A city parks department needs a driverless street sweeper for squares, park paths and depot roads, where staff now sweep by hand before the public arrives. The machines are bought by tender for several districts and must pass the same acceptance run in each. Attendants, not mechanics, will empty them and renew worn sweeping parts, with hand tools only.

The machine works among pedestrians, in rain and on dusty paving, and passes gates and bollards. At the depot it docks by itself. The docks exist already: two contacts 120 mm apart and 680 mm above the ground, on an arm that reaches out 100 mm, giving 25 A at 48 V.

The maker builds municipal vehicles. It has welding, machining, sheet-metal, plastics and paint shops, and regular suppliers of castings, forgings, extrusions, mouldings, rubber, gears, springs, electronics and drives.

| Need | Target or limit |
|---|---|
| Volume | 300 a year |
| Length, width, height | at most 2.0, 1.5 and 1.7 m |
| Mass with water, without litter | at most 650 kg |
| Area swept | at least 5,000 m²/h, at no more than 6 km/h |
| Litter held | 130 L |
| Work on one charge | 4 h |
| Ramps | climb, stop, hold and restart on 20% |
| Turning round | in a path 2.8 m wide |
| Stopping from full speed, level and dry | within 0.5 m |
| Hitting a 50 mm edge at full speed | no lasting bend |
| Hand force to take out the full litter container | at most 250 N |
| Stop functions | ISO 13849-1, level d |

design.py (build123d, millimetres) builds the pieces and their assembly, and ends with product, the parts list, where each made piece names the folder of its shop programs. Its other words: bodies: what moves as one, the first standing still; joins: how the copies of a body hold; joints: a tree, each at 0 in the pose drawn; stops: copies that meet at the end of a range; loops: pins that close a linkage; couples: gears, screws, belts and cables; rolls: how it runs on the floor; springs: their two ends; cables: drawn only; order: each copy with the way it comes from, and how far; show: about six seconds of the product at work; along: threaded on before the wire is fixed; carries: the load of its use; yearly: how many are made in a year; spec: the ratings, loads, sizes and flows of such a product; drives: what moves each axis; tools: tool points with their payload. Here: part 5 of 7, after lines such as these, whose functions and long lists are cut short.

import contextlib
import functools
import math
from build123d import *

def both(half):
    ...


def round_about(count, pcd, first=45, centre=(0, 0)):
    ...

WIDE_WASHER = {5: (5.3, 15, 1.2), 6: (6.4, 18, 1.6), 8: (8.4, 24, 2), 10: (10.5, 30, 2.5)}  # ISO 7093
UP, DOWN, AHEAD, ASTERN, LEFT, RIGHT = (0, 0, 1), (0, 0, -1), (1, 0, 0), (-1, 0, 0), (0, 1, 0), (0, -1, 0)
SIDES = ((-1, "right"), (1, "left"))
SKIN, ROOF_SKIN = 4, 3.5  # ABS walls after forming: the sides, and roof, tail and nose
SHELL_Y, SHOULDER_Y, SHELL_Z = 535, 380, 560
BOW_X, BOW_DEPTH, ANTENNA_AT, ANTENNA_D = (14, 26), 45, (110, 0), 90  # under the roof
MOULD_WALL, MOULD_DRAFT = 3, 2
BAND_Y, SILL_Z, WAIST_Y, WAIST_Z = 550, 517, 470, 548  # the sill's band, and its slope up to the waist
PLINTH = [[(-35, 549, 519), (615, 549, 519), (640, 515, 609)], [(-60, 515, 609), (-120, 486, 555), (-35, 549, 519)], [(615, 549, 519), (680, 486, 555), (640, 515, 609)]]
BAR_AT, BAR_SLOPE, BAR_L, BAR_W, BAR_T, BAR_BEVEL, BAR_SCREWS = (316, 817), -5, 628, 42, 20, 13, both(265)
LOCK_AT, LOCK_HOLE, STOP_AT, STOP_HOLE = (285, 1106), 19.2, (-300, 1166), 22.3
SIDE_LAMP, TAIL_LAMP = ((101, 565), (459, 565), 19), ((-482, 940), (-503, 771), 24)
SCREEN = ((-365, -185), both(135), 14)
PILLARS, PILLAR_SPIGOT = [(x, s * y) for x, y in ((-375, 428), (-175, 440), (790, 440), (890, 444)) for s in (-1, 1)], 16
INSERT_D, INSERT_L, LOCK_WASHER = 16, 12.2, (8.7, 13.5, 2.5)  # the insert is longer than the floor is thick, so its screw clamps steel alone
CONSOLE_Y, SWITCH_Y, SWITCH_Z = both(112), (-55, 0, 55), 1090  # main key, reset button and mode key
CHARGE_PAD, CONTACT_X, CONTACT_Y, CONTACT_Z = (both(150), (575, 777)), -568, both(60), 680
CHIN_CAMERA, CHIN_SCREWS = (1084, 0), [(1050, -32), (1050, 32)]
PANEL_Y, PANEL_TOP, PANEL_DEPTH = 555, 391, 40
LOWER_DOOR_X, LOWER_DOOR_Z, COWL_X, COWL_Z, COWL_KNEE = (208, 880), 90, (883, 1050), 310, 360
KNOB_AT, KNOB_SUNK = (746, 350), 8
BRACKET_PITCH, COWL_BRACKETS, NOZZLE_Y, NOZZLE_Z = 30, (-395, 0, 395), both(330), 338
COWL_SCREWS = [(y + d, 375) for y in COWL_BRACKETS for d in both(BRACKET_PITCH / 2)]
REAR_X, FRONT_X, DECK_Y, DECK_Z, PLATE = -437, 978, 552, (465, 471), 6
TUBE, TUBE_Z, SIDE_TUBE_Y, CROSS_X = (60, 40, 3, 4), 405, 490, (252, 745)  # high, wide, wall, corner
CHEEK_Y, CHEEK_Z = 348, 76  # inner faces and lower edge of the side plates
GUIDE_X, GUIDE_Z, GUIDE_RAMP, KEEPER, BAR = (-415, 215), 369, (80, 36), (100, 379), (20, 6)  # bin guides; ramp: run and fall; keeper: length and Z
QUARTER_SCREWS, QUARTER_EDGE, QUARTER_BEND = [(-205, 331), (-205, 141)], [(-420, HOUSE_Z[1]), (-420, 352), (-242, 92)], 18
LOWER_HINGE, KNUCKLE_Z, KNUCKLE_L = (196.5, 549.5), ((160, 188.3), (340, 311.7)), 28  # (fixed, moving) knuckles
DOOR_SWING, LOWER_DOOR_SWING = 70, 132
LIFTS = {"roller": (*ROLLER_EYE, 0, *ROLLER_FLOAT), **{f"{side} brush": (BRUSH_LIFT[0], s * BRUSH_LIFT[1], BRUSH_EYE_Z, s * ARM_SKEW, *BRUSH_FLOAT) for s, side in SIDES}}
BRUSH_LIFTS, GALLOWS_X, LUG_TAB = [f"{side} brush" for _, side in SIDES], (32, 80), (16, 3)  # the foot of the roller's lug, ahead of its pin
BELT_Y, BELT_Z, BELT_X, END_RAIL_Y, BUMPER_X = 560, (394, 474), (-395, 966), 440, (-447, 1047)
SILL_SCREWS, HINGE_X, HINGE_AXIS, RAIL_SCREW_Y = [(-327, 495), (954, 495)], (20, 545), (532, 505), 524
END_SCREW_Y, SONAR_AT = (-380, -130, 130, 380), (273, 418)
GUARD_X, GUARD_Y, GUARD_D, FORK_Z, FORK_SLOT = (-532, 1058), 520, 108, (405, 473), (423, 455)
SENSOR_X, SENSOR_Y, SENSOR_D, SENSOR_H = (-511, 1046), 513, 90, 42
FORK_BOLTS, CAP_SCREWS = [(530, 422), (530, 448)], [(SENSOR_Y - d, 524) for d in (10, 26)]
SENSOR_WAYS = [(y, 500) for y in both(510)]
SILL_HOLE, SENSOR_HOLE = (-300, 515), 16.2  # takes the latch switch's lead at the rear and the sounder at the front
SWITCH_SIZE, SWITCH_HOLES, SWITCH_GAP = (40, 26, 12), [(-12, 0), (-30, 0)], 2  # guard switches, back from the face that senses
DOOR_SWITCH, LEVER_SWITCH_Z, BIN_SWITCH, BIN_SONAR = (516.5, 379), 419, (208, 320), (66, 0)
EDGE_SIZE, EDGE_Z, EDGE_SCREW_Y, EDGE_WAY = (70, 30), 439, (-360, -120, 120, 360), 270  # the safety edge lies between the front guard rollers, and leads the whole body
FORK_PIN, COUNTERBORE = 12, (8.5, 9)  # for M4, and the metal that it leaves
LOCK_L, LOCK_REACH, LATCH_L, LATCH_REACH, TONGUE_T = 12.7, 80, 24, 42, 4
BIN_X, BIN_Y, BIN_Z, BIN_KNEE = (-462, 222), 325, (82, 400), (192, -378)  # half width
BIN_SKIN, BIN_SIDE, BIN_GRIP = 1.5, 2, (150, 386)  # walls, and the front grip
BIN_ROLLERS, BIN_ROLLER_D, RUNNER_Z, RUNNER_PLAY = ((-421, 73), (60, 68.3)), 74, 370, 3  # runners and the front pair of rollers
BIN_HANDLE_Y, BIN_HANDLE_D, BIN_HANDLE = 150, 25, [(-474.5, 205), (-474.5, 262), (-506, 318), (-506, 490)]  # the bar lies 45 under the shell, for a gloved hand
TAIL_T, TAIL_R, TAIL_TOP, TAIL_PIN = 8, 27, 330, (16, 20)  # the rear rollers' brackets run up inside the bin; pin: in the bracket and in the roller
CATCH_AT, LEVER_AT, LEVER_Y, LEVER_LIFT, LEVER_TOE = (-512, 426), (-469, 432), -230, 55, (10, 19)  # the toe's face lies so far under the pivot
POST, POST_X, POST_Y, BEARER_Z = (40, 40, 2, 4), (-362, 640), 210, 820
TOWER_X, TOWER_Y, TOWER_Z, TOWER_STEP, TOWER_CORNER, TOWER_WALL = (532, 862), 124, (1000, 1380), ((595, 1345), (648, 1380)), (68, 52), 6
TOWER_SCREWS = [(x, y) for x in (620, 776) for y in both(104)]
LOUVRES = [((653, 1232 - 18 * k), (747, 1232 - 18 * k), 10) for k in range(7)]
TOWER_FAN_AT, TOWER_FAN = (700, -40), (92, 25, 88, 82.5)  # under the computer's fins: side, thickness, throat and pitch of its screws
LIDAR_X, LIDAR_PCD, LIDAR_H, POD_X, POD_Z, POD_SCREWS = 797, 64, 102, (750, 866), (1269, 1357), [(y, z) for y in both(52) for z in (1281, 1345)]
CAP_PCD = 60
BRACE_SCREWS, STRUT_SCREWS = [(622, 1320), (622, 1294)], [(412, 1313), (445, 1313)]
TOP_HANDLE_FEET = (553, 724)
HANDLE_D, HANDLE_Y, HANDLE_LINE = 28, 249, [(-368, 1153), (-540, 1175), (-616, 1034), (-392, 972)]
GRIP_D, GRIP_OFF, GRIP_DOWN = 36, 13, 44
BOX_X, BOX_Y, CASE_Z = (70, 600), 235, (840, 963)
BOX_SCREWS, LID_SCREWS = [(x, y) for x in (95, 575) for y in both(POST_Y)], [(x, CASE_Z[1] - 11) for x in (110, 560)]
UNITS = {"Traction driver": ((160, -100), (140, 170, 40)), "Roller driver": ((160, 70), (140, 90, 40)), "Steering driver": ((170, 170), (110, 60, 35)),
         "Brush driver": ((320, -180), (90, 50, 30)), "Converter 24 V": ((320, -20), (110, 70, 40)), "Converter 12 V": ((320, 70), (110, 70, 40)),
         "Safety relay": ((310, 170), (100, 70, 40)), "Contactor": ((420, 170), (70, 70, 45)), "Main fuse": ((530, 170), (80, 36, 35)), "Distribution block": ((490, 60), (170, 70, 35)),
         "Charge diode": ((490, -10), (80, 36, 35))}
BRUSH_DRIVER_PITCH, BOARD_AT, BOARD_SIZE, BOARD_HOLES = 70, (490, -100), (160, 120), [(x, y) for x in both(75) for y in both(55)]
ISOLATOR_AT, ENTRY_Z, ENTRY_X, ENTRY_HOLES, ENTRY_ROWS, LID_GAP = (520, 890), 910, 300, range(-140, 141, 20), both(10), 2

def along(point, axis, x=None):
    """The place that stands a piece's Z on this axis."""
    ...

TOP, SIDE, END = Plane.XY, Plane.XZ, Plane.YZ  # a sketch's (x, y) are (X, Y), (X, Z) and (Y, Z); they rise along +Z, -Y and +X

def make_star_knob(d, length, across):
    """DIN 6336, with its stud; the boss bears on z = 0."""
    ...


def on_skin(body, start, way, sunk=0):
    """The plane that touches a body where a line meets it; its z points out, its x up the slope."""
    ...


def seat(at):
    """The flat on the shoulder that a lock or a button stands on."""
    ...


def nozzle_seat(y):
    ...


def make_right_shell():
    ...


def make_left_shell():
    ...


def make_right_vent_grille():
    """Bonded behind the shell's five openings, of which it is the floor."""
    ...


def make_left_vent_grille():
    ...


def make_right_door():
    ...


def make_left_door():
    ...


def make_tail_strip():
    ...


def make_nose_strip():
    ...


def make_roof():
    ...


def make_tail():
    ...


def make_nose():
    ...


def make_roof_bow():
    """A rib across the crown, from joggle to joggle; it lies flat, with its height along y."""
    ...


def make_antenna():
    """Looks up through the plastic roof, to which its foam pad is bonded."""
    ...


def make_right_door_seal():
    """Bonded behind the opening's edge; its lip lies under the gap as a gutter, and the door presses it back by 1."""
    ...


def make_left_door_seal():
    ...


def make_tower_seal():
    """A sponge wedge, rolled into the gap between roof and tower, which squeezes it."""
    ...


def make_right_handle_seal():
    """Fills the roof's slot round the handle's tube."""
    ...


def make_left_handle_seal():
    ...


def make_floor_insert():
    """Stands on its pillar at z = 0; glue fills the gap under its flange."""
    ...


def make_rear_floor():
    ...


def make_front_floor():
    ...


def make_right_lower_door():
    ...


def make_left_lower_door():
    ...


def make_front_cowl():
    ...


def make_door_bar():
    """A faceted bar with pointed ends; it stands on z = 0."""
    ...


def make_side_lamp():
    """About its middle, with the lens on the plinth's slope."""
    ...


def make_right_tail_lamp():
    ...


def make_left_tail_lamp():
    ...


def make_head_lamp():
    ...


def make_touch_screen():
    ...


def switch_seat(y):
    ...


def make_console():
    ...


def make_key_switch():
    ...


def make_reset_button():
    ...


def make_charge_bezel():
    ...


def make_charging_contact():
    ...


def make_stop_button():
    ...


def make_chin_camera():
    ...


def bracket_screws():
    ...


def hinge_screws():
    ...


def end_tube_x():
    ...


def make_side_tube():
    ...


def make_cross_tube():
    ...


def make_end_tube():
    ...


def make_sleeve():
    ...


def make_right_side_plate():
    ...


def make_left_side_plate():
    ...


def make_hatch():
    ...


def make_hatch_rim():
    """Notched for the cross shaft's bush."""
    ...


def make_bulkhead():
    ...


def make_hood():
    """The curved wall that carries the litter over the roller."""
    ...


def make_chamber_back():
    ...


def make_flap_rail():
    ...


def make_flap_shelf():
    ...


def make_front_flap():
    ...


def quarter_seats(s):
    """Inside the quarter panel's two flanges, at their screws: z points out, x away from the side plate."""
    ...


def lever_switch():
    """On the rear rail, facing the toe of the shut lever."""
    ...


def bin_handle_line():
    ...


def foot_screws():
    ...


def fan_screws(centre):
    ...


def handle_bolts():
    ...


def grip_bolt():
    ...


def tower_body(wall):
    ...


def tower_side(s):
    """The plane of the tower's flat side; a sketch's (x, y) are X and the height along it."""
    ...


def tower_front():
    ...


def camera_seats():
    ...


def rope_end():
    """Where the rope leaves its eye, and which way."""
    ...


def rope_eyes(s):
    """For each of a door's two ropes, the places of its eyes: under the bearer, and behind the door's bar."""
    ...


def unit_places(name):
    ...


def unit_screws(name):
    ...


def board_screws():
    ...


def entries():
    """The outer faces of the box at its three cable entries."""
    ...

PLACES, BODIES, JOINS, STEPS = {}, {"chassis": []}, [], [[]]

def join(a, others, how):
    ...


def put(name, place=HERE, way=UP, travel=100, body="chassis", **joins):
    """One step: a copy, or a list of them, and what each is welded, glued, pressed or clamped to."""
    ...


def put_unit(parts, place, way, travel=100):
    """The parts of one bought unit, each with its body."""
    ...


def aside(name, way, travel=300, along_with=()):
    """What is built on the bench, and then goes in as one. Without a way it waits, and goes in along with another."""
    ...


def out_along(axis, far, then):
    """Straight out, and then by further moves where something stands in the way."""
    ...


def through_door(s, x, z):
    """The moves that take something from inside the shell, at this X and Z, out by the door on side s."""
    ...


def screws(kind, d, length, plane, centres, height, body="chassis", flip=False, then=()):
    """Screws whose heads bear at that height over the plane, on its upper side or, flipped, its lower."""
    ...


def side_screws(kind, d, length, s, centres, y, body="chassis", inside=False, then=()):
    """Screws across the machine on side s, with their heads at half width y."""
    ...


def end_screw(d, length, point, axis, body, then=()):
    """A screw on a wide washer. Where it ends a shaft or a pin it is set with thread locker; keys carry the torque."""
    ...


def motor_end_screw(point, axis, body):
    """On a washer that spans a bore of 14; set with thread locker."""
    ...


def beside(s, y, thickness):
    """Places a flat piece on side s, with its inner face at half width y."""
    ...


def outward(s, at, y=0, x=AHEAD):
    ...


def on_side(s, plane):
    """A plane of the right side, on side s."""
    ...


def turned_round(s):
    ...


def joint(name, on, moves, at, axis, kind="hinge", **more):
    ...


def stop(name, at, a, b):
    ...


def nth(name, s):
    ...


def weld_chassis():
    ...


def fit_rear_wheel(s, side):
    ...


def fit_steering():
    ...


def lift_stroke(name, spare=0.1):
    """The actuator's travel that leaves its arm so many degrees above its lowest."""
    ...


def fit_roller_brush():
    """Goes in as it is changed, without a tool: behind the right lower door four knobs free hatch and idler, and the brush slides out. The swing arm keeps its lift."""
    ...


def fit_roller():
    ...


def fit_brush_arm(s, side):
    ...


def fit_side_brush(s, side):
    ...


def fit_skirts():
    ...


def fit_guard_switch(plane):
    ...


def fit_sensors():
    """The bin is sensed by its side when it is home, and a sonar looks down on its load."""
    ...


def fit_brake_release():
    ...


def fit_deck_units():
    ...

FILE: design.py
def fit_upper_frame():
    deck, floor = DECK_Z[1], CASE_Z[0] + 3
    with aside("upper frame", UP, 600):
        posts = {}
        for s, side in SIDES:
            with aside(f"{side} frame", (0, s, 0)):
                bearer = put("Bearer", along((sum(POST_X) / 2, s * POST_Y, BEARER_Z), AHEAD, UP))
                put("Sleeve", [Pos(x, y, BEARER_Z - POST[0] / 2) for x, y in BOX_SCREWS if y * s > 0], travel=50, weld=bearer)
                for x, way in zip(POST_X, (ASTERN, AHEAD)):
                    posts[x, s] = put("Post", Pos(x, s * POST_Y, (deck + TOWER_Z[0]) / 2), way, weld=bearer)
                    put("Post foot", Pos(x, s * POST_Y, deck), DOWN, weld=posts[x, s])
                put("Handle cheek", beside(s, POST_Y + POST[0] / 2, 5), (0, s, 0), weld=posts[POST_X[0], s])
            if s < 0:
                ties = [put("Tie", along((x, 0, z), LEFT, UP), LEFT) for x, z in zip(POST_X, (970, BEARER_Z))]
        for x, tie in zip(POST_X, ties):
            join(tie, [posts[x, s] for s, _ in SIDES], "weld")
        put("Tower plate", weld=[posts[POST_X[1], s] for s, _ in SIDES])
        put("Tower fan", Pos(*TOWER_FAN_AT, TOWER_Z[0] - PLATE - TOWER_FAN[1]), DOWN, 40)
        screws("Cap", 4, 30, TOP, fan_screws(TOWER_FAN_AT), TOWER_Z[0] - PLATE - TOWER_FAN[1], flip=True)
    screws("Cap", 6, 12, TOP, foot_screws(), deck + PLATE, then=[(32, 0, 0), (0, 0, 270), (0, -800, 0)])
    with aside("control box", [(0, 0, 10), (0, -700, 0)]):
        box = put("Control box")
        put("Standoff", [Pos(*p, CASE_Z[0]) for p in board_screws()], DOWN, 20, press=box)
        put("Clinch nut M4", [along((*p, CASE_Z[0]), DOWN) for name in UNITS for p in unit_screws(name)], DOWN, 10, press=box)
        for s, _ in SIDES:
            put("Clinch nut M5", [along((x, s * (BOX_Y - 3), z), (0, -s, 0)) for x, z in LID_SCREWS], (0, -s, 0), 10, press=box)
        with aside("isolator", [(0, 46, 0), (0, 0, 120)]):
            put("Isolator", outward(-1, ISOLATOR_AT, BOX_Y - 3))
        put("Panel nut", outward(-1, ISOLATOR_AT, BOX_Y), RIGHT, 50)
        put("Controller board", Pos(*BOARD_AT, CASE_Z[0] + 14), [(0, 30, 0), (0, 0, 130)])
        screws("Button", 3, 6, TOP, board_screws(), CASE_Z[0] + 15.6)
        for name in UNITS:
            put(name, [Pos(*p, floor) for p in unit_places(name)], travel=130)
        screws("Button", 4, 10, TOP, [p for name in UNITS for p in unit_screws(name)], floor + 3)
        for plane in entries():
            put("Cable entry", plane.location, plane.z_dir, 20, glue=box)
    screws("Cap", 8, 60, TOP, BOX_SCREWS, floor)
    put("Frame rope eye", [anchor for s, _ in SIDES for anchor, _ in rope_eyes(s)], DOWN, 20)
    put("Lock nut M8", [along((*p, BEARER_Z - POST[0] / 2 - WIDE_WASHER[8][2]), DOWN) for p in BOX_SCREWS], DOWN, 15)
    with aside("box lid", [(0, 0, 25), (0, -600, 0)]):
        lid = put("Box lid")
        put("Lid gasket", way=DOWN, travel=30, glue=lid)
    for s, _ in SIDES:
        side_screws("Button", 5, 8, s, LID_SCREWS, BOX_Y + 1.5)
    with aside("computer", UP, 100):
        put("Computer stand")
        for name, z, points in (("Computer", 1110, [(x, z) for x in (645, 755) for z in (1050, 1170)]), ("Router", 1245, [(x, 1245) for x in (660, 740)])):
            put(name, along((700, 20, z), RIGHT, AHEAD), RIGHT)
            side_screws("Button", 4, 10, 1, points, 24)
    screws("Button", 6, 10, TOP, [(x, 45) for x in (665, 745)], TOWER_Z[0] + 4)


def fit_corners():
    for end, (name, way) in enumerate((("Rear", ASTERN), ("Front", AHEAD))):
        spun, face = Rot(0, 0, 180 * (1 - end)), (REAR_X, FRONT_X)[end]
        with aside(f"{name.lower()} rail", way, 150):
            rail = put(f"{name} rail")
            if end:
                for y in COWL_BRACKETS:
                    bracket = put("Panel bracket", along((COWL_X[1] - SKIN, y, BELT_Z[0]), DOWN, RIGHT), DOWN, weld=rail)
                    put("Clinch nut M6", [along((COWL_X[1] - SKIN - 4, at, z), ASTERN) for at, z in COWL_SCREWS if abs(at - y) < BRACKET_PITCH], ASTERN, 10, press=bracket)
                put("Safety edge", Pos(BUMPER_X[1], 0, EDGE_Z), AHEAD)
                screws("Button", 5, 10, END, [(y, EDGE_Z) for y in EDGE_SCREW_Y], BUMPER_X[1] - 3, flip=True)
            else:
                lug = put("Lift lug", Pos(LEVER_AT[0], 0, LEVER_AT[1]) * beside(-1, -LEVER_Y - 1 - PLATE, PLATE) * Rot(0, -90, 0), ASTERN, weld=rail)
                put("Stub pin", outward(-1, LEVER_AT, -LEVER_Y - 1), RIGHT, weld=lug)
                put("Clinch nut M4", [along(lever_switch().from_local_coords((*p, -3)), AHEAD) for p in SWITCH_HOLES], AHEAD, 10, press=rail)
        with aside(f"{name.lower()} sill", UP, 100):
            sill = put("End sill", Pos(face, 0, 0) * Rot(0, 0, 180 * end))
            put("Sill grommet", [along((face - way[0] * 2, y, z), -Vector(way)) for y, z in SENSOR_WAYS], -Vector(way), 15, snap=sill)
            hole = along((face, -way[0] * SILL_HOLE[0], SILL_HOLE[1]), way, LEFT)
            if end:
                put("Sounder", hole, way, 40)
                put("Panel nut", along(hole.position - Vector(way) * 2, -Vector(way)), -Vector(way), 70)
            else:
                put("Lead grommet", hole, way, 15, snap=sill)
            for s, _ in SIDES:
                put(f"{name} corner cap", Pos(SENSOR_X[end], s * SENSOR_Y, 0) * spun, way)
                put("Cap screw M4x12", [along((face - way[0] * 2, s * y, z), -Vector(way)) for y, z in CAP_SCREWS], -Vector(way), 20)
                for part, out in (("Washer M4", MOULD_WALL + 0.25), ("Lock nut M4", MOULD_WALL + 1.05)):
                    put(part, [along((face + way[0] * out, s * y, z), way) for y, z in CAP_SCREWS], [Vector(way) * 12, (0, 0, -40)])
        screws("Button", 6, 12, TOP, [(end_tube_x()[end], y) for y in END_SCREW_Y], BELT_Z[1] + 2)
        for s, side in SIDES:
            guard, centre = f"{name.lower()} {side} guard", Pos(GUARD_X[end], s * GUARD_Y, sum(FORK_Z) / 2)
            with aside(guard, way, 200):
                fork = put(f"{name} {side} fork", centre * spun)
                put("Corner sensor", Pos(SENSOR_X[end], s * SENSOR_Y, FORK_Z[1]))
                screws("Cap", 4, 16, TOP, [(SENSOR_X[end], s * SENSOR_Y + d) for d in both(20)], FORK_Z[1] - COUNTERBORE[1], flip=True)
                put("Guard roller", centre, way, 120, guard)
                put("Guard pin", centre * Pos(0, 0, -32.5), DOWN, 80, press=fork)
            screws("Cap", 8, 50, END, [(s * y, z) for y, z in FORK_BOLTS], face - way[0] * TUBE[1], flip=bool(end))
            joint(guard, "chassis", guard, centre.position, UP)


def fit_lock(s, plane, barrel, spindle, tongue, length, door, lock):
    """The barrel and its nut go into the door on the bench; gives what is fitted once the door hangs."""
    parts = put_unit([(barrel, door), (spindle, lock)], plane.location, plane.z_dir, 40)
    put("Barrel nut", along(plane.from_local_coords((0, 0, -SKIN)), -plane.z_dir), -plane.z_dir, 30, door)
    joint(lock, door, lock, plane.origin, plane.z_dir * -s, range=[0, 90], holds_by=parts)

    def finish(*then, off=15):
        bar = put(tongue, plane.location * Pos(0, 0, -length - 1), out_along(-plane.z_dir, off, then), off, lock)
        end_screw(5, 10, plane.from_local_coords((0, 0, -length - 1 - TONGUE_T)), -plane.z_dir, lock, then)
        return bar

    return finish


def fit_lower_panels(s, side):
    """The door is sensed by its latch's tongue, so it counts as shut only when it is latched."""
    door, latch, out, (x, y) = f"{side} lower door", f"{side} latch", (0, s, 0), LOWER_HINGE
    put(f"{side.title()} quarter panel", way=out, travel=220)
    side_screws("Button", 6, 8, s, QUARTER_SCREWS, PANEL_Y)
    for plane in quarter_seats(s):
        screws("Button", 6, 12, plane, [(0, 0)], 2)
    with aside(door, out, 100):
        bar = put("Hinge strip", beside(s, PANEL_Y - SKIN - 3, 3), body=door)
        put("Door knuckle", [Pos(x, s * y, z) for _, z in KNUCKLE_Z], ASTERN, body=door, weld=bar)
        skin = put(f"{side.title()} lower door", way=out, body=door, glue=bar)
        finish = fit_lock(s, Plane(outward(s, KNOB_AT, PANEL_Y - KNOB_SUNK, UP)), "Latch barrel", "Latch knob", "Latch tongue", LATCH_L, door, latch)
    for k, pair in enumerate(KNUCKLE_Z):
        put("Hinge pin", Pos(x, s * y, min(pair) + 0.6), DOWN, 58, press=f"Fixed knuckle-{k + (1 if s < 0 else 3)}")
    joint(door, "chassis", door, (x, s * y, 250), (0, 0, s), range=[0, LOWER_DOOR_SWING], after={latch: 90}, holds_by=[finish((-40, 0, 0), off=6), nth("Striker", s)])
    stop(door, 0, skin, nth("Striker", s))
    stop(door, LOWER_DOOR_SWING, skin, nth("Wheel house", s))
    fit_guard_switch(Plane((KNOB_AT[0] + PLATE / 2, s * DOOR_SWITCH[0], DOOR_SWITCH[1]), x_dir=out, z_dir=AHEAD))


def fit_beltline(s, side):
    out = (0, s, 0)
    with aside(f"{side} rail", out, 100):
        put(f"{side.title()} rail")
        put("Sonar", outward(s, SONAR_AT, BELT_Y - 3), (0, -s, 0), 40)
        side_screws("Button", 3, 8, s, [(SONAR_AT[0] + d, SONAR_AT[1]) for d in both(31)], BELT_Y)
    with aside(f"{side} sill", [(0, 0, 1), (0, s * 120, 0)]):
        put(f"{side.title()} sill")
        for (x, z), (foot_x, foot_y) in zip(SILL_SCREWS, bracket_screws()):
            bracket = put("Panel bracket", Pos((x + foot_x) / 2, s * (BAND_Y - 2), BELT_Z[1] + 2) * turned_round(s), (0, -s, 0))
            put("Clinch nut M6", along((x, s * (BAND_Y - 6), z), (0, -s, 0)), (0, -s, 0), 10, press=bracket)
            put("Clinch nut M6", Pos(foot_x, s * foot_y, BELT_Z[1] + 6), UP, 10, press=bracket)
        side_screws("Button", 6, 12, s, SILL_SCREWS, BAND_Y)
    for x in HINGE_X:
        put_unit([("Hinge foot", "chassis"), ("Hinge leaf", f"{side} door")], Pos(x, s * HINGE_AXIS[0], HINGE_AXIS[1]) * turned_round(s), UP)
    screws("Button", 6, 16, TOP, [(x, s * y) for x, y in hinge_screws()], HINGE_AXIS[1] - 24, then=[(0, -s * 35, 0), (0, 0, 600)])
    screws("Button", 6, 20, TOP, [(x, s * y) for x, y in bracket_screws()], DECK_Z[0], flip=True, then=[(0, 0, -75), (0, s * 200, 0)])


def fit_cowl():
    with aside("cowl", AHEAD, 220):
        put("Front cowl")
        for y in NOZZLE_Y:
            put("Nozzle", nozzle_seat(y).location, nozzle_seat(y).z_dir, 30)
            put("Nozzle nut", along(nozzle_seat(y).from_local_coords((0, 0, -SKIN)), -nozzle_seat(y).z_dir), -nozzle_seat(y).z_dir, 20)
    for y, z in COWL_SCREWS:
        end_screw(6, 16, (COWL_X[1], y, z), AHEAD, "chassis")


def fit_shell():
    with aside("shell", UP, 900):
        floors = [put("Rear floor")]
        put("Floor insert", [Pos(x, y, WAIST_Z) for x, y in PILLARS if x < 0], travel=20, glue=floors)
        tail = put("Tail", glue=floors)
        tail_strip = put("Tail strip", way=AHEAD, glue=tail)
        with aside("roof", UP, 100):
            roof = put("Roof")
            put("Roof bow", END.offset(BOW_X[0]).location, DOWN, glue=roof)
            put("Antenna", way=DOWN, glue=roof)
            nose_strip = put("Nose strip", way=DOWN, glue=roof)
        with aside("nose", AHEAD, 200):
            floors.append(put("Front floor"))
            put("Floor insert", [Pos(x, y, WAIST_Z) for x, y in PILLARS if x > 0], travel=20, glue=floors[1])
            put("Chin camera", Pos(*CHIN_CAMERA, WAIST_Z), DOWN)
            screws("Button", 5, 20, TOP, CHIN_SCREWS, SHELL_Z)
            nose = put("Nose", way=AHEAD, glue=floors[1])
        join(roof, tail_strip, "glue")
        join(nose, nose_strip, "glue")
        shells = []
        for s, side in SIDES:
            with aside(f"{side} shell", (0, s, 0), 200):
                shells.append(put(f"{side.title()} shell"))
                for name in ("door seal", "vent grille"):
                    put(f"{side.title()} {name}", way=(0, -s, 0), travel=200, glue=shells[-1])
            join(shells[-1], [tail, nose, roof, *floors], "glue")
        for (s, side), shell in zip(SIDES, shells):
            put(f"{side.title()} tail lamp", way=(0, s, 0), glue=shell)
            plane = on_side(s, seat(STOP_AT))
            put("Stop button", plane.location, plane.z_dir, 50)
            put("Panel nut", along(plane.from_local_coords((0, 0, -SKIN)), -plane.z_dir), -plane.z_dir, 45)
        put("Head lamp", way=AHEAD, glue=nose)
        console = put("Console", way=(-1, 0, 0.6), glue=roof)
        for name, y in zip(("Key switch", "Reset button", "Key switch"), SWITCH_Y):
            put(name, switch_seat(y).location, switch_seat(y).z_dir, 20, glue=console)
        bezel = put("Charge bezel", way=ASTERN, glue=tail)
        put("Charging contact", [along((CONTACT_X, y, CONTACT_Z), ASTERN, UP) for y in CONTACT_Y], ASTERN, 40, glue=bezel)
    put("Lock washer", [along((*p, DECK_Z[0]), DOWN) for p in PILLARS], DOWN, 10)
    screws("Cap", 8, 100, TOP, PILLARS, DECK_Z[0] - LOCK_WASHER[2], flip=True)
    a, b = Vector(HANDLE_LINE[2]), Vector(HANDLE_LINE[3])
    with aside("rear handle", (a.X - b.X, 0, a.Y - b.Y), 220):
        inside = Vector(a.Y - HANDLE_LINE[1][1], 0, HANDLE_LINE[1][0] - a.X).normalized() * -1
        put("Handle grip", along(Vector(grip_bolt()[0], HANDLE_D / 2 - HANDLE_Y, grip_bolt()[1]) + inside * GRIP_OFF, LEFT, inside))
        for s, side in SIDES:
            with aside(f"{side} handle loop", (0, s, 0), 100):
                loop = put("Handle loop", Pos(0, s * HANDLE_Y, 0))
                for name, spots in (("Handle boss", handle_bolts()), ("Handle sleeve", [grip_bolt()])):
                    put(name, [outward(s, p, HANDLE_Y - HANDLE_D / 2) for p in spots], (0, s, 0), 40, weld=loop)
            side_screws("Button", 6, 40, s, [grip_bolt()], HANDLE_Y + HANDLE_D / 2)
    for s, side in SIDES:
        for x, z in handle_bolts():  # reached through the side door's opening
            side_screws("Button", 6, 16, s, [(x, z)], POST_Y + POST[0] / 2, inside=True, then=[(-10, 0, 1040 - z), *through_door(s, x, 1040)])
        put(f"{side.title()} handle seal", way="poured", glue=roof)


def fit_tower():
    top = TOWER_Z[1]
    with aside("tower", UP, 420):
        housing = put("Tower housing")
        put("Tower ring", way=DOWN, weld=housing)
        middle = (Vector(LOUVRES[0][0]) + Vector(LOUVRES[-1][1])) / 2
        for s, _ in SIDES:
            inward = tower_side(s).z_dir * s
            put("Louvre filter", along(tower_side(s).from_local_coords(middle) + inward * TOWER_WALL, inward), [inward * 60, (0, 0, -300)], glue=housing)
        put("Top handle")
        for x, z in zip(TOP_HANDLE_FEET, (TOWER_STEP[0][1], top)):
            screws("Button", 5, 12, TOP, [(x, 0)], z - TOWER_WALL, flip=True, then=[(705 - x, 0, -50), (0, 0, -400)])
        put("Lidar", Pos(LIDAR_X, 0, top))
        screws("Button", 5, 12, TOP, round_about(4, LIDAR_PCD, 45, (LIDAR_X, 0)), top - TOWER_WALL, flip=True, then=[(-90, 0, 0), (0, 0, -400)])
        put("Lidar cap", Pos(LIDAR_X, 0, top + LIDAR_H))
        screws("Cap", 4, 16, TOP, round_about(3, CAP_PCD, 0, (LIDAR_X, 0)), top + LIDAR_H + COUNTERBORE[1])
        for plane in camera_seats():
            put("Tower grommet", along(on_skin(tower_body(0), plane.origin, -plane.z_dir).origin, plane.z_dir), plane.z_dir, 20, snap=housing)
        pod = put("Camera pod", way=AHEAD, travel=140)
        screws("Cap", 4, 10, tower_front(), POD_SCREWS, 5)
        for plane in camera_seats():
            put("Camera", plane.location, plane.z_dir, 20, glue=pod)
        for s, side in SIDES:
            plane = tower_side(s)
            with aside(f"{side} brace", (0, s, 0), 60):
                put(f"{side.title()} brace", plane.location * SIDE.location.inverse())
                put("Brace strut", plane.location * SIDE.location.inverse() * Pos(0, 12 * (s < 0), 0), (0, -s, 0))
                screws("Button", 6, 20, plane, STRUT_SCREWS, s * 12, flip=s < 0)
            screws("Button", 6, 16, plane, BRACE_SCREWS, s * TOWER_WALL, flip=s < 0, then=[(0, -s * 50, 0), (0, 0, -400)])
    for s, _ in SIDES:
        screws("Cap", 8, 16, TOP, [p for p in TOWER_SCREWS if p[1] * s > 0], TOWER_Z[0] - PLATE, flip=True, then=[(0, s * 60, 0), (-400, 0, 0), (0, s * 600, 0)])
    put("Tower seal", way="wound", glue="Roof-1")


def fit_door(s, side):
    door, lock, out, leaves = f"{side} door", f"{side} lock", (0, s, 0), [f"Hinge leaf-{k + (1 if s < 0 else 3)}" for k in range(2)]
    (a, z), (b, _), _ = SIDE_LAMP
    (_, y0, z0), _, (_, y1, z1) = PLINTH[0]
    with aside(door, out, 200):
        skin = put(f"{side.title()} door", body=door, glue=leaves)
        put("Door bar", along((BAR_AT[0], s * (SHELL_Y + 0.1), BAR_AT[1]), out, (math.cos(t := math.radians(BAR_SLOPE)), 0, math.sin(t))), out, body=door)
        for _, eye in rope_eyes(s):
            put("Door rope eye", eye, (0, -s, 0), 10, door)
            put("Button screw M6x16", eye * Pos(0, 0, WIDE_WASHER[6][2]), (0, -s, 0), 19, door)
        put("Side lamp", Pos((a + b) / 2, s * (y0 + (y1 - y0) * (z - z0) / (z1 - z0)), z) * turned_round(s), out, 40, door, glue=skin)
        finish = fit_lock(s, on_side(s, seat(LOCK_AT)), "Lock barrel", "Lock plug", "Lock tongue", LOCK_L, door, lock)
    bar = finish((0, -s * 440, -40), (sum(SCREEN[0]) / 2 - LOCK_AT[0], 0, 0), (0, 0, 250))
    joint(door, "chassis", door, (sum(HINGE_X) / 2, s * HINGE_AXIS[0], HINGE_AXIS[1]), (-s, 0, 0), range=[0, DOOR_SWING], after={lock: 90}, holds_by=[bar, f"{side.title()} shell-1"])
    for at in (0, DOOR_SWING):  # two wire ropes come taut with the open stop and take the load off it
        stop(door, at, leaves[0], leaves[0].replace("leaf", "foot"))

def fit_bin():
    with aside("bin", ASTERN, 750):
        wrapper = put("Bin wrapper", body="bin")
        for s, _ in SIDES:
            out = (0, s, 0)
            bracket = put("Tail bracket", beside(s, BIN_Y - BIN_SIDE - TAIL_T, TAIL_T), out, body="bin", weld=wrapper)
            side = put("Bin side", beside(s, BIN_Y - BIN_SIDE, BIN_SIDE), out, body="bin", weld=[wrapper, bracket])
            put("Bin runner", along((0, s * (BIN_Y + CHEEK_Y - RUNNER_PLAY) / 2, RUNNER_Z + BAR[1] / 2), (0, 0, s), AHEAD), out, body="bin", weld=side)
            put("Stub pin", [outward(s, p, BIN_Y) for p in BIN_ROLLERS[1:]], out, body="bin", weld=side)
        put("Bin grip", outward(1, BIN_GRIP, BIN_SIDE - BIN_Y), body="bin", weld=[nth("Bin side", s) for s, _ in SIDES])
        stays = put("Handle stay", [Pos(0, y + PLATE / 2, 0) for y in both(BIN_HANDLE_Y)], ASTERN, body="bin", weld=wrapper)
        handle = put("Bin handle", way=ASTERN, body="bin", weld=[wrapper, *stays])
        plate = put("Catch plate", beside(-1, -LEVER_Y - 1 - RUNNER_PLAY - PLATE, PLATE), ASTERN, body="bin", weld=wrapper)
        pin = put("Stub pin", outward(-1, CATCH_AT, -LEVER_Y - 1 - RUNNER_PLAY), RIGHT, body="bin", weld=plate)
        put("Tube plug", [along(bin_handle_line()[end], DOWN) for end in (0, -1)], DOWN, 20, "bin", press=handle)
        for s, side in SIDES:
            (x, z), name, inward = BIN_ROLLERS[0], f"rear {side} bin roller", (0, -s, 0)
            seat = along((x, s * (BIN_Y - BIN_SIDE - TAIL_T), z), inward)
            with aside(name, inward, 30):
                put("Tail pin", seat, body="bin")
                put("Tail roller", seat * Pos(0, 0, 0.3), (0, s, 0), 30, name)
            end_screw(8, 16, (x, s * (BIN_Y - BIN_SIDE), z), (0, s, 0), "bin")
            joint(name, "bin", name, (seat * Pos(0, 0, 8.3)).position, LEFT)
            for x, z in BIN_ROLLERS[1:]:  # a middle pair would land first when the machine rolls off an edge
                name = f"front {side} bin roller"
                put("Bin roller", outward(s, (x, z), BIN_Y + 1), (0, s, 0), 30, name)
                end_screw(5, 10, (x, s * (BIN_Y + 17.2), z), (0, s, 0), "bin")
                joint(name, "bin", name, (x, s * (BIN_Y + 9), z), LEFT)
    lever = put("Bin lever", beside(-1, -LEVER_Y, 15), RIGHT, 30, "bin lever")
    washer = put("Wave washer", outward(-1, LEVER_AT, 15 - LEVER_Y), RIGHT, 10)
    put("Lever shim", outward(-1, LEVER_AT, 15.7 - LEVER_Y), RIGHT, 10)
    motor_end_screw((LEVER_AT[0], LEVER_Y - 16.2, LEVER_AT[1]), RIGHT, "chassis")
    fit_guard_switch(lever_switch())
    joint("bin lever", "chassis", "bin lever", (LEVER_AT[0], LEVER_Y - 8, LEVER_AT[1]), LEFT, range=[0, LEVER_LIFT], holds_by=[washer, lever])
    stop("bin lever", 0, lever, "Rear rail-1")
    stop("bin lever", LEVER_LIFT, lever, "Rear rail-1")
    joint("bin", "chassis", "bin", (0, 0, RUNNER_Z), ASTERN, "slide", range=[0, 690], comes_out=True, lifts_off=True, after={"bin lever": LEVER_LIFT}, holds_by=[lever, pin])
    stop("bin", 0, "Bin side-1", "Mouth seal-1")


def assemble():
    weld_chassis()
    for s, side in SIDES:
        fit_rear_wheel(s, side)
    fit_steering()
    fit_roller()
    fit_skirts()
    for s, side in SIDES:
        fit_brush_arm(s, side)
    fit_sensors()
    fit_brake_release()
    fit_deck_units()
    fit_upper_frame()
    fit_corners()
    for s, side in SIDES:
        fit_beltline(s, side)
    fit_shell()
    fit_roller_brush()
    for s, side in SIDES:
        fit_side_brush(s, side)
        fit_lower_panels(s, side)
    fit_cowl()
    fit_tower()
    for s, side in SIDES:
        fit_door(s, side)
    put("Touch screen", glue="Roof-1")
    fit_bin()


def lowered(part):
    """The lifts at that part of their stroke; each plunger floats up by what is left once the bristles touch the ground."""
    floats = {name: lift_stroke(name) - lift_stroke(name, 6.1 if name in BRUSH_LIFTS else 14.7) for name in LIFTS}
    return {f"{name} {joint}": round(part * value, 1) for name in LIFTS for joint, value in (("lift", lift_stroke(name)), ("float", floats[name]))}


def copies(name, piece):
    return [place * piece for place in PLACES[name]]


# ---------------------------------------------------------------- cables and hoses
def cable(d, colour, *corners, free=("chassis", 0)):
    """A run through these corners, bent at three and a half diameters, the thickest at three. free: the body that its far end moves with, and the bend that gives the slack."""
    corners, (moving, slack) = [Vector(p) for p in corners], free
    ways = [(b - a).normalized() for a, b in zip(corners, corners[1:])]
    through = [["chassis", corners[0], ways[0]]]
    for k, (corner, before, after) in enumerate(zip(corners[1:], ways, ways[1:]), 1 - len(corners)):
        reach = min(3.5 * d, 36) * math.tan(math.radians(before.get_angle(after)) / 2)
        through += [[moving if k > slack else "chassis", corner - before * reach, before], [moving if k >= slack else "chassis", corner + after * reach, after]]
    through.append([moving, corners[-1], ways[-1]])
    through = [a for a, b in zip(through, through[1:]) if (a[1] - b[1]).length > 1.5] + through[-1:]
    return {"d": d, "finish": colour if colour == "steel" else f"{colour} plastic", "through": [[body, [round(v, 2) for v in at], [round(v, 3) for v in way]] for body, at, way in through]}


def door_ropes(s):
    """Each hangs in a loop while the door is shut, and is as long as the open door needs."""
    ropes, (end, way) = [], rope_end()
    for frame, door in rope_eyes(s):
        (a, after), (b, before) = ([Plane(eye).from_local_coords(end + way * far) for far in (0, lead)] for eye, lead in ((frame, 110), (door, 60)))
        needed = (Vector(0, s * HINGE_AXIS[0], HINGE_AXIS[1]) + (b - Vector(0, s * HINGE_AXIS[0], HINGE_AXIS[1])).rotate(Axis.X, -s * DOOR_SWING) - a).length
        low = (after.Z + before.Z - (needed + 14 - 170 - math.dist(tuple(after)[:2], tuple(before)[:2]))) / 2
        ropes.append([a, after, (after.X, after.Y, low), (before.X, before.Y, low), before, b])
    return ropes


def harness():
    return [
        cable(9, "blue", (614, 120, 505), (640, 120, 500), (770, 120, 500), (790, 120, 510), (840, 120, 510), (840, 190, 510), (840, 214, 511)),  # Hose from tank to pump
        cable(9, "blue", (840, 306, 511), (840, 330, 510), (840, 380, 510), (710, 380, 510), (710, -240, 510), (788, -240, 510)),  # Hose from pump to valve
        cable(6, "blue", (852, -240, 490), (910, -240, 490), (910, -300, 490), (910, -300, 400), (940, -330, 400), (970, -330, 400), (1000, -330, 370), (1018.3, -330, 349.2)),  # Hose to the right nozzle
        cable(6, "blue", (852, -240, 510), (960, -240, 510), (960, 250, 510), (910, 300, 510), (910, 300, 400), (940, 330, 400), (970, 330, 400), (1000, 330, 370), (1018.3, 330, 349.2)),  # Hose to the left nozzle
        cable(9, "red", (560, 170, 878), (560, 170, 950), (560, -40, 950), (530, -70, 950), (530, -110, 950), (530, -160, 900), (530, -192, 900)),  # Fuse to isolator
        cable(9, "red", (510, -192, 900), (510, -160, 900), (510, -110, 950), (510, 80, 950), (440, 150, 950), (440, 150, 888)),  # Isolator to contactor
        cable(9, "red", (420, 190, 888), (420, 190, 940), (460, 150, 940), (460, 80, 940), (540, 80, 940), (540, 80, 878)),  # Contactor to distribution block
        cable(9, "red", (260, 280, 742), (260, 280, 920), (260, 170, 920), (300, 170, 960), (500, 170, 960), (500, 170, 878)),  # Battery plus to fuse
        cable(9, "black", (200, 280, 742), (200, 280, 920), (200, 160, 920), (240, 160, 960), (360, 160, 960), (440, 80, 960), (440, 80, 878)),  # Battery minus to distribution block
        cable(9, "black", (440, 40, 878), (440, 40, 950), (350, -50, 950), (220, -50, 950), (220, -50, 883)),  # Minus of the traction driver
        cable(9, "red", (420, 40, 878), (420, 40, 935), (380, 20, 935), (270, 20, 935), (200, -50, 935), (200, -50, 883)),  # Plus of the traction driver
        cable(12, "orange", (180, -150, 883), (180, -150, 920), (180, -280, 920), (180, -280, 800), (62, -280, 800), (62, -280, 525), (62, -405, 525), (-48, -405, 525), (-48, -405, 335)),  # Right drive motor
        cable(12, "orange", (180, -50, 883), (180, -50, 920), (180, 280, 920), (180, 280, 800), (62, 280, 800), (62, 280, 525), (62, 405, 525), (-48, 405, 525), (-48, 405, 335)),  # Left drive motor
        cable(7, "black", (460, 80, 878), (460, 80, 950), (420, 40, 950), (220, 40, 950), (220, 40, 883)),  # Minus of the roller driver
        cable(7, "red", (420, 80, 878), (420, 80, 935), (380, 70, 935), (230, 70, 935), (200, 40, 935), (200, 40, 883)),  # Plus of the roller driver
        cable(11, "orange", (220, 100, 883), (220, 100, 920), (220, 380, 920), (220, 380, 800), (299, 447, 700), (299, 447, 385), (250, 447, 320), (250, 447, 235)),  # Roller motor with its Hall sensors
        cable(7, "black", (480, 80, 878), (480, 80, 920), (560, 0, 920), (620, 0, 920), (620, 0, 830), (0, 0, 830), (-50, 0, 780), (-86, 0, 780)),  # Fan supply
        cable(7, "red", (520, -10, 878), (520, -10, 950), (520, 170, 950), (520, 170, 878)),  # Charge diode to fuse
        cable(7, "red", (460, -10, 878), (460, -10, 920), (510, -60, 920), (620, -60, 920), (620, -60, 830), (-160, -60, 830), (-310, -60, 680), (-540, -60, 680)),  # Plus charging contact
        cable(7, "black", (500, 80, 878), (500, 80, 920), (540, 40, 920), (620, 40, 920), (620, 40, 830), (-160, 40, 830), (-310, 40, 680), (-400, 40, 680), (-420, 60, 680), (-540, 60, 680)),  # Minus charging contact
        cable(6, "black", (520, 80, 878), (520, 80, 920), (520, 120, 920), (520, 150, 950), (210, 150, 950), (210, 150, 878)),  # Supply of the steering driver
        cable(7, "red", (400, 150, 888), (400, 150, 930), (400, 120, 960), (530, 120, 960), (570, 120, 920), (570, 70, 920), (540, 40, 920), (540, 40, 878)),  # Unswitched plus to the distribution block
        cable(6, "black", (500, 40, 878), (500, 40, 940), (460, 0, 940), (360, 0, 940), (360, 0, 883)),  # Supply of the 24 V converter
        cable(6, "black", (520, 40, 878), (520, 40, 900), (520, 10, 930), (440, 10, 930), (360, 90, 930), (360, 90, 883)),  # Supply of the 12 V converter
        cable(5, "black", (460, 40, 878), (460, 40, 950), (350, -70, 950), (350, -180, 950), (350, -180, 873)),  # Supply of the right brush driver
        cable(5, "black", (480, 40, 878), (480, 40, 950), (480, -110, 950), (350, -110, 950), (350, -110, 873)),  # Supply of the left brush driver
        cable(6, "black", (360, -40, 883), (360, -40, 920), (420, -100, 920), (420, -100, 855.6)),  # 24 V to the controller
        cable(6, "orange", (170, 190, 878), (170, 190, 950), (580, 190, 950), (580, 110, 950), (580, 80, 920), (670, 80, 920), (670, 80, 740), (760, 80, 650), (760, 30, 650)),  # Steering motor
        cable(6, "black", (340, 50, 883), (340, 50, 920), (410, 50, 920), (480, -20, 920), (630, -20, 920), (630, -20, 955), (590, -20, 995), (590, -20, 1060), (625, -20, 1060)),  # 12 V to the computer
        cable(5, "black", (320, 50, 883), (320, 50, 905), (380, 20, 905), (560, 20, 900), (630, 20, 900), (630, 20, 950), (585, 25, 995), (585, 25, 1255), (610, 0, 1255), (640, 0, 1255)),  # 12 V to the router
        cable(4, "black", (340, 90, 883), (340, 90, 920), (400, 120, 920), (700, 120, 920), (700, 50, 980), (700, 6, 980)),  # Tower fan
        cable(5, "black", (110, -15, 1210), (110, -15, 1100), (230, -35, 980), (585, -35, 980), (585, -35, 1270), (610, -10, 1270), (640, -10, 1270)),  # Coaxial lead of the GNSS antenna
        cable(5, "black", (110, 15, 1210), (110, 15, 1100), (230, 35, 980), (585, 35, 980), (585, 35, 1270), (610, 10, 1270), (640, 10, 1270)),  # Coaxial lead of the mobile antenna
        cable(6, "orange", (330, -180, 873), (330, -180, 920), (380, -210, 920), (380, -280, 920), (390, -280, 490), (390, -390, 490), (620, -390, 490), (620, -390, 430), (620, -376, 400), (620, -376, 270), (700, -376, 290), (790, -380, 345), (824.5, -380, 345), free=("right brush arm", -4)),  # Right brush motor with its Hall sensors
        cable(4, "grey", (140, -150, 883), (140, -150, 900), (160, -150, 920), (160, -270, 920), (70, -270, 830), (70, -270, 490), (10, -330, 490), (10, -390, 490), (10, -430, 450), (-30, -430, 450), (-30, -390, 450), (-30, -390, 402)),  # Right brake
        cable(5, "grey", (120, -150, 883), (120, -150, 950), (170, -200, 950), (200, -200, 950), (200, -230, 920), (200, -270, 920), (80, -270, 800), (80, -270, 500), (40, -310, 500), (40, -400, 500), (10, -400, 470), (10, -400, 424)),  # Right drive encoder
        cable(5, "black", (470, -150, 855.6), (470, -150, 920), (440, -180, 920), (440, -280, 920), (440, -280, 800), (610, -280, 800), (610, -280, 500), (610, -400, 500), (610, -400, 390), (656, -393, 390), free=("right brush actuator", -2)),  # Right brush lift
        cable(6, "orange", (330, -110, 873), (330, -110, 940), (360, -80, 940), (360, 180, 940), (360, 210, 920), (360, 320, 920), (360, 320, 490), (430, 390, 490), (620, 390, 490), (620, 390, 430), (620, 376, 400), (620, 376, 270), (700, 376, 290), (790, 380, 345), (824.5, 380, 345), free=("left brush arm", -4)),  # Left brush motor with its Hall sensors
        cable(4, "grey", (140, -50, 883), (140, -50, 920), (170, -20, 920), (170, 170, 920), (160, 190, 920), (160, 270, 920), (70, 270, 830), (70, 270, 490), (10, 330, 490), (10, 390, 490), (10, 430, 450), (-30, 430, 450), (-30, 390, 450), (-30, 390, 402)),  # Left brake
        cable(5, "grey", (120, -50, 883), (120, -50, 960), (200, 30, 960), (200, 220, 960), (240, 220, 920), (240, 280, 920), (170, 280, 920), (70, 280, 820), (70, 280, 500), (40, 310, 500), (40, 400, 500), (10, 400, 470), (10, 400, 424)),  # Left drive encoder
        cable(5, "black", (510, -150, 855.6), (510, -150, 920), (540, -120, 920), (680, -120, 920), (680, -120, 780), (610, -50, 780), (610, 280, 780), (610, 280, 500), (610, 400, 500), (610, 400, 390), (656, 393, 390), free=("left brush actuator", -2)),  # Left brush lift
        cable(5, "black", (430, -150, 855.6), (430, -150, 920), (420, -110, 920), (420, 290, 920), (265, 430, 760), (265, 430, 515), (265, 398.5, 515), free=("roller actuator", -2)),  # Roller lift
        cable(5, "black", (560, -124, 855.6), (560, -124, 900), (580, -90, 900), (580, 100, 900), (690, 100, 900), (901, 299, 760), (901, 299, 385), (686, 150, 385), (686, 150, 205), (686, 112.5, 205), free=("flap actuator", -2)),  # Flap actuator
        cable(5, "grey", (150, 190, 878), (150, 190, 910), (280, 60, 910), (580, 60, 910), (600, 60, 920), (630, 60, 920), (630, 0, 860), (760, 0, 860), (760, 0, 706)),  # Steering motor encoder
        cable(4, "grey", (530, -50, 855.6), (530, -50, 920), (580, -50, 920), (600, -40, 920), (740, -40, 920), (740, -40, 540), (910, -40, 540), (910, 0, 540), (877, 0, 540)),  # Kingpin encoder
        cable(5, "black", (490, -150, 855.6), (490, -150, 890), (490, -210, 950), (430, -210, 950), (400, -210, 920), (400, -250, 920), (400, -250, 740), (90, 60, 740), (90, 150, 740), (-20, 150, 630), (-20, 30, 630), (-60, 30, 593), (-109, 30, 593)),  # Shaker
        cable(5, "black", (550, -150, 855.6), (550, -150, 910), (580, -120, 910), (580, 40, 910), (580, 60, 920), (580, 140, 920), (620, 140, 920), (670, 190, 920), (670, 190, 570), (670, 260, 500), (740, 260, 500)),  # Pump
        cable(4, "black", (530, -150, 855.6), (530, -150, 890), (560, -150, 920), (580, -150, 920), (600, -140, 920), (620, -140, 920), (670, -190, 920), (670, -190, 610), (670, -240, 560), (820, -240, 560), (820, -240, 527)),  # Water valve
        cable(4, "grey", (450, -50, 855.6), (450, -50, 900), (450, 200, 900), (380, 200, 900), (380, 220, 920), (380, 250, 920), (300, 250, 840), (210, 250, 840), (210, 280, 810), (210, 280, 780), (230, 280, 760), (230, 280, 742)),  # CAN to the battery
        cable(4, "grey", (550, -50, 855.6), (550, -50, 890), (550, -80, 920), (630, -80, 920), (630, -80, 980), (600, -50, 980), (600, -50, 1060), (600, -20, 1090), (625, -20, 1090)),  # CAN to the computer
        cable(4, "grey", (430, -50, 855.6), (430, -50, 910), (310, -50, 910), (310, -110, 910), (310, -110, 873)),  # CAN to the left brush driver
        cable(4, "grey", (290, -110, 873), (290, -110, 910), (310, -130, 910), (310, -180, 910), (310, -180, 873)),  # CAN on to the right brush driver
        cable(4, "grey", (290, -180, 873), (290, -180, 910), (250, -180, 910), (220, -150, 910), (220, -150, 883)),  # CAN on to the traction driver
        cable(4, "grey", (100, -50, 883), (100, -50, 910), (100, 40, 910), (100, 40, 883)),  # CAN on to the roller driver
        cable(4, "grey", (100, 100, 883), (100, 100, 930), (100, 150, 930), (130, 150, 900), (130, 150, 878)),  # CAN on to the steering driver
        cable(4, "grey", (130, 190, 878), (130, 190, 950), (220, 100, 950), (220, -190, 950), (220, -220, 920), (220, -250, 920), (160, -250, 860), (-70, -250, 860), (-140, -180, 860), (-140, -180, 780), (-140, -70, 780), (-138, -52, 780)),  # CAN on to the fan
        cable(6, "black", (280, 0, 883), (280, 0, 910), (270, 150, 910), (270, 150, 883)),  # 24 V to the safety relay
        cable(4, "black", (350, 190, 883), (350, 190, 915), (400, 190, 915), (400, 190, 888)),  # Contactor coil
        cable(5, "black", (290, 150, 883), (290, 150, 958), (100, -150, 958), (100, -150, 883)),  # Safe torque off and brake supply of the traction driver
        cable(6, "black", (350, 150, 883), (350, 150, 928), (420, -124, 928), (420, -124, 855.6)),  # Stop contacts in the 24 V of lifts, shaker, pump and valve
        cable(4, "grey", (330, 150, 883), (330, 150, 912), (510, -50, 912), (510, -50, 855.6)),  # Heartbeat to the safety relay, and its state to the controller
        cable(4, "grey", (270, 190, 883), (270, 190, 900), (280, 215, 900), (280, 265, 900), (280, 265, 1005), (-60, 265, 1005), (-325, 0, 1005), (-400, 0, 1005), (-465, 0, 1068), (-500, 0, 1086)),  # Reset button
        cable(4, "grey", (330, 190, 883), (330, 190, 900), (340, 215, 900), (340, 270, 900), (860, 270, 900), (900, 309, 860), (900, 309, 385), (993, 270, 385), (993, 270, EDGE_Z), (1047, 270, EDGE_Z)),  # Safety edge
        cable(4, "grey", (310, 150, 883), (310, 150, 900), (240, 150, 900), (240, 330, 900), (84, 400, 760), (84, 400, 566), (114, 400, 566)),  # Switch of the brake release
        cable(4, "yellow", (270, 170, 883), (270, 170, 900), (260, 205, 900), (260, 330, 900), (560, 330, 900), (619, 401, 760), (619, 401, 420), (619, 445, 379), (755, 445, 379), (755, DOOR_SWITCH[0] - SWITCH_SIZE[0], 379)),  # Switch of the left lower door
        cable(4, "yellow", (290, 170, 883), (290, 170, 945), (420, -170, 945), (420, -205, 920), (420, -330, 920), (560, -330, 900), (619, -401, 780), (619, -401, 420), (619, -445, 379), (755, -445, 379), (755, SWITCH_SIZE[0] - DOOR_SWITCH[0], 379)),  # Switch of the right lower door
        cable(4, "yellow", (310, 170, 883), (310, 170, 935), (260, -170, 935), (260, -205, 900), (260, -330, 900), (300, -447, 700), (300, -447, 375), (208, -420, 375), (208, -420, 320), (208, -379, 320)),  # Bin switch
        cable(4, "yellow", (330, 170, 883), (330, 170, 940), (240, -170, 940), (240, -205, 900), (240, -300, 900), (-290, -300, 850), (-400, -300, 740), (-400, -300, 515), (-456, -300, 515), (-456, -310, 470), (-453, -310, 419), (-453, -287, 419)),  # Switch of the bin's lever
        cable(3, "yellow", (350, 170, 883), (350, 170, 900), (360, 205, 900), (360, 290, 900), (-290, 290, 850), (-400, 290, 740), (-400, 290, 500), (-400, 514.2, 500), (-470, 514.2, 500)),  # Protective field of the rear left corner sensor
        cable(3, "yellow", (-470.6, 505.8, 500), (-418, 505.8, 500), (-418, -505.8, 500), (-470.6, -505.8, 500)),  # On to the rear right one
        cable(3, "yellow", (-470, -514.2, 500), (-400, -514.2, 500), (-360, -480, 490), (900, -480, 490), (940, -514.2, 500), (1005, -514.2, 500)),  # On to the front right one
        cable(3, "yellow", (1005.6, -505.8, 500), (947, -505.8, 500), (947, 505.8, 500), (1005.6, 505.8, 500)),  # On to the front left one
        cable(5, "black", (114, 396, 556), (52, 396, 556), (52, -360, 556), (20, -408, 556), (20, -408, 434), (44, -404, 434)),  # Bowden cable to the right brake
        cable(5, "black", (114, 404, 556), (80, 404, 556), (20, 408, 556), (20, 408, 434), (44, 404, 434)),  # Bowden cable to the left brake
        cable(5, "grey", (290, 190, 883), (290, 190, 920), (300, 215, 920), (300, 260, 920), (240, 260, 980), (240, -240, 980), (-290, -240, 980), (-290, -370, 1110), (-295.1, -379.8, 1132.6)),  # Right stop button
        cable(5, "grey", (310, 190, 883), (310, 190, 920), (320, 215, 920), (320, 260, 920), (250, 260, 990), (-290, 250, 990), (-290, 370, 1110), (-295.1, 379.8, 1132.6)),  # Left stop button
        cable(4, "grey", (300, -40, 883), (300, -40, 920), (300, -260, 920), (250, -260, 970), (-330, -260, 970), (-330, -90, 970), (-330, -60, 1000), (-400, -60, 1000), (-470, -60, 1070), (-500, -55, 1086)),  # Main key to the remote input of the 24 V converter
        cable(4, "grey", (300, 0, 883), (300, 0, 903), (300, 50, 903), (300, 50, 883)),  # On to that of the 12 V converter
        cable(4, "grey", (560, -100, 855.6), (560, -100, 920), (620, -100, 920), (620, -30, 990), (620, 60, 990), (-310, 60, 990), (-330, 60, 1000), (-400, 60, 1000), (-470, 60, 1070), (-500, 55, 1086)),  # Mode switch
        cable(4, "black", (450, -150, 855.6), (450, -150, 900), (580, -20, 900), (580, 20, 900), (600, 20, 920), (1050, 20, 920), (1050, 0, 900), (1050, 0, 800), (1086, 0, 800)),  # Head lamp
        cable(4, "black", (1083, -200, 800), (950, -200, 800), (950, -200, 480), (700, -465, 480), (220, -465, 480), (220, -485, 500), (220, -532, 505), (130, -532, 505), (130, -490, 565), (130, -519.6, 565), free=("right door", -4)),  # On to the right side lamp
        cable(4, "black", (1083, 200, 800), (950, 200, 800), (950, 200, 480), (700, 465, 480), (220, 465, 480), (220, 485, 500), (220, 532, 505), (130, 532, 505), (130, 490, 565), (130, 519.6, 565), free=("left door", -4)),  # On to the left side lamp
        cable(4, "black", (420, -76, 855.6), (420, -76, 900), (340, -156, 900), (340, -260, 900), (290, -260, 850), (-280, -260, 850), (-470, -440, 850), (-492, -458.4, 850)),  # Right tail lamp
        cable(4, "black", (-496, -458.4, 820), (-470, -435, 820), (-430, -395, 820), (-430, 395, 820), (-470, 435, 820), (-496, 458.4, 820)),  # On to the left tail lamp
        cable(4, "black", (560, -76, 855.6), (560, -76, 900), (690, -80, 900), (690, 130, 880), (925, 300, 740), (925, 300, 515), (952, 300, 515)),  # Sounder
        cable(4, "grey", (470, -50, 855.6), (470, -50, 890), (470, -70, 910), (360, -70, 910), (360, -210, 910), (360, -230, 920), (360, -280, 920), (380, -300, 920), (380, -380, 760), (288, -449, 600), (288, -449, 380), (270, -449, 360), (270, -470, 360), (270, -490, 380), (273, -500, 385), (273, -518, 385), (273, -518, 418), (273, -537, 418)),  # Right sonar
        cable(4, "grey", (490, -50, 855.6), (490, -50, 900), (490, 220, 900), (420, 220, 900), (400, 220, 920), (400, 300, 920), (400, 420, 720), (288, 451, 600), (288, 451, 380), (270, 458, 360), (270, 476, 360), (270, 490, 380), (273, 500, 385), (273, 518, 385), (273, 518, 418), (273, 537, 418)),  # Left sonar
        cable(4, "grey", (526, -82, 855.6), (526, -82, 905), (160, 190, 905), (160, 215, 900), (160, 260, 900), (84, 260, 820), (84, 260, 760), (66, 0, 700), (66, 0, 491)),  # Sonar over the bin
        cable(4, "grey", (526, -96, 855.6), (526, -96, 900), (570, -100, 900), (680, -100, 900), (680, -100, 526), (606, -100, 526)),  # Level switch of the tank
        cable(5, "grey", (700, 0, 1280), (700, 0, 1310), (700, 80, 1310), (700, 80, 1040), (745, 80, 1040), (745, 80, 1340), (797, 0, 1340), (797, 0, 1380)),  # Lidar. Its loop, and those of the three cameras, let the tower be lifted off the computer
        cable(5, "grey", (775, -20, 1170), (800, -20, 1170), (800, 30, 1170), (800, 30, 1200), (800, 0, 1230), (760, 0, 1230)),  # Computer to router
        cable(4, "grey", (775, -35, 1180), (795, -35, 1180), (795, -35, 1030), (828, -35, 1030), (828, 0, 1317), (863, 0, 1317)),  # Front camera
        cable(4, "grey", (760, -30, 1195), (760, -30, 1225), (760, -80, 1225), (760, -80, 1030), (805, -71, 1030), (805, -71, 1317), (834.9, -104.7, 1317)),  # Right camera
        cable(4, "grey", (740, -30, 1195), (740, -30, 1300), (770, 55, 1300), (770, 55, 1030), (805, 71, 1030), (805, 71, 1317), (834.9, 104.7, 1317)),  # Left camera
        cable(4, "grey", (775, -20, 1060), (800, -20, 1060), (800, -20, 590), (820, 0, 590), (1030, 0, 590), (1030, 0, 548)),  # Chin camera
        cable(5, "grey", (625, -20, 1120), (590, -20, 1120), (590, -20, 1060), (590, 50, 990), (-270, 50, 990), (-270, 0, 1040), (-270, 0, 1194.5)),  # Touch screen
        cable(5, "grey", (640, -10, 1230), (610, -10, 1230), (610, -10, 1020), (580, -10, 990), (580, -240, 990), (-380, -240, 990), (-380, -240, 500), (-410, -270, 500), (-410, -510, 500), (-470.1, -510, 500)),  # Rear right corner sensor
        cable(5, "grey", (640, 10, 1230), (600, 10, 1230), (600, 10, 1020), (600, 40, 990), (-330, 40, 990), (-330, 240, 990), (-380, 240, 940), (-380, 240, 500), (-410, 270, 500), (-410, 510, 500), (-470.1, 510, 500)),  # Rear left corner sensor
        cable(5, "grey", (760, -10, 1260), (810, -10, 1260), (810, -10, 630), (940, -10, 500), (940, -510, 500), (1005.1, -510, 500)),  # Front right corner sensor
        cable(5, "grey", (760, 10, 1260), (790, 10, 1260), (790, 10, 990), (790, 40, 990), (940, 190, 990), (940, 190, 500), (940, 510, 500), (1005.1, 510, 500)),  # Front left corner sensor
    ]


if __name__ == "__main__":
    assemble()
    assembly = Compound(children=[
        *copies("Right shell", make_right_shell()),  # Right shell
        *copies("Left shell", make_left_shell()),  # Left shell
        *copies("Right vent grille", make_right_vent_grille()),  # Right vent grille
        *copies("Left vent grille", make_left_vent_grille()),  # Left vent grille
        *copies("Right door", make_right_door()),  # Right door
        *copies("Left door", make_left_door()),  # Left door
        *copies("Roof", make_roof()),  # Roof
        *copies("Tail", make_tail()),  # Tail
        *copies("Nose", make_nose()),  # Nose
        *copies("Tail strip", make_tail_strip()),  # Tail strip
        *copies("Nose strip", make_nose_strip()),  # Nose strip
        *copies("Roof bow", make_roof_bow()),  # Roof bow
        *copies("Antenna", make_antenna()),  # Antenna
        *copies("Right door seal", make_right_door_seal()),  # Right door seal
        *copies("Left door seal", make_left_door_seal()),  # Left door seal
        *copies("Right handle seal", make_right_handle_seal()),  # Right handle seal
        *copies("Left handle seal", make_left_handle_seal()),  # Left handle seal
        *copies("Tower seal", make_tower_seal()),  # Tower seal
        *copies("Rear floor", make_rear_floor()),  # Rear floor
        *copies("Front floor", make_front_floor()),  # Front floor
        *copies("Floor insert", make_floor_insert()),  # Floor insert
        *copies("Right lower door", make_right_lower_door()),  # Right lower door
        *copies("Left lower door", make_left_lower_door()),  # Left lower door
        *copies("Front cowl", make_front_cowl()),  # Front cowl
        *copies("Door bar", make_door_bar()),  # Door bar
        *copies("Side lamp", make_side_lamp()),  # Side lamp
        *copies("Right tail lamp", make_right_tail_lamp()),  # Right tail lamp
        *copies("Left tail lamp", make_left_tail_lamp()),  # Left tail lamp
        *copies("Head lamp", make_head_lamp()),  # Head lamp
        *copies("Touch screen", make_touch_screen()),  # Touch screen
        *copies("Console", make_console()),  # Console
        *copies("Key switch", make_key_switch()),  # Key switch
        *copies("Reset button", make_reset_button()),  # Reset button
        *copies("Charge bezel", make_charge_bezel()),  # Charge bezel
        *copies("Charging contact", make_charging_contact()),  # Charging contact
        *copies("Stop button", make_stop_button()),  # Stop button
        *copies("Chin camera", make_chin_camera()),  # Chin camera
        *copies("Side tube", make_side_tube()),  # Side tube
        *copies("Cross tube", make_cross_tube()),  # Cross tube
        *copies("End tube", make_end_tube()),  # End tube
        *copies("Sleeve", make_sleeve()),  # Sleeve
        *copies("Right side plate", make_right_side_plate()),  # Right side plate
        *copies("Left side plate", make_left_side_plate()),  # Left side plate
        *copies("Hatch", make_hatch()),  # Hatch
        *copies("Hatch rim", make_hatch_rim()),  # Hatch rim
        *copies("Hatch knob", make_star_knob(6, 8, 32)),  # Hatch knob
        *copies("Bulkhead", make_bulkhead()),  # Bulkhead
        *copies("Hood", make_hood()),  # Hood
        *copies("Chamber back", make_chamber_back()),  # Chamber back
        *copies("Flap rail", make_flap_rail()),  # Flap rail
        *copies("Flap shelf", make_flap_shelf()),  # Flap shelf
        *copies("Front flap", make_front_flap()),  # Front flap
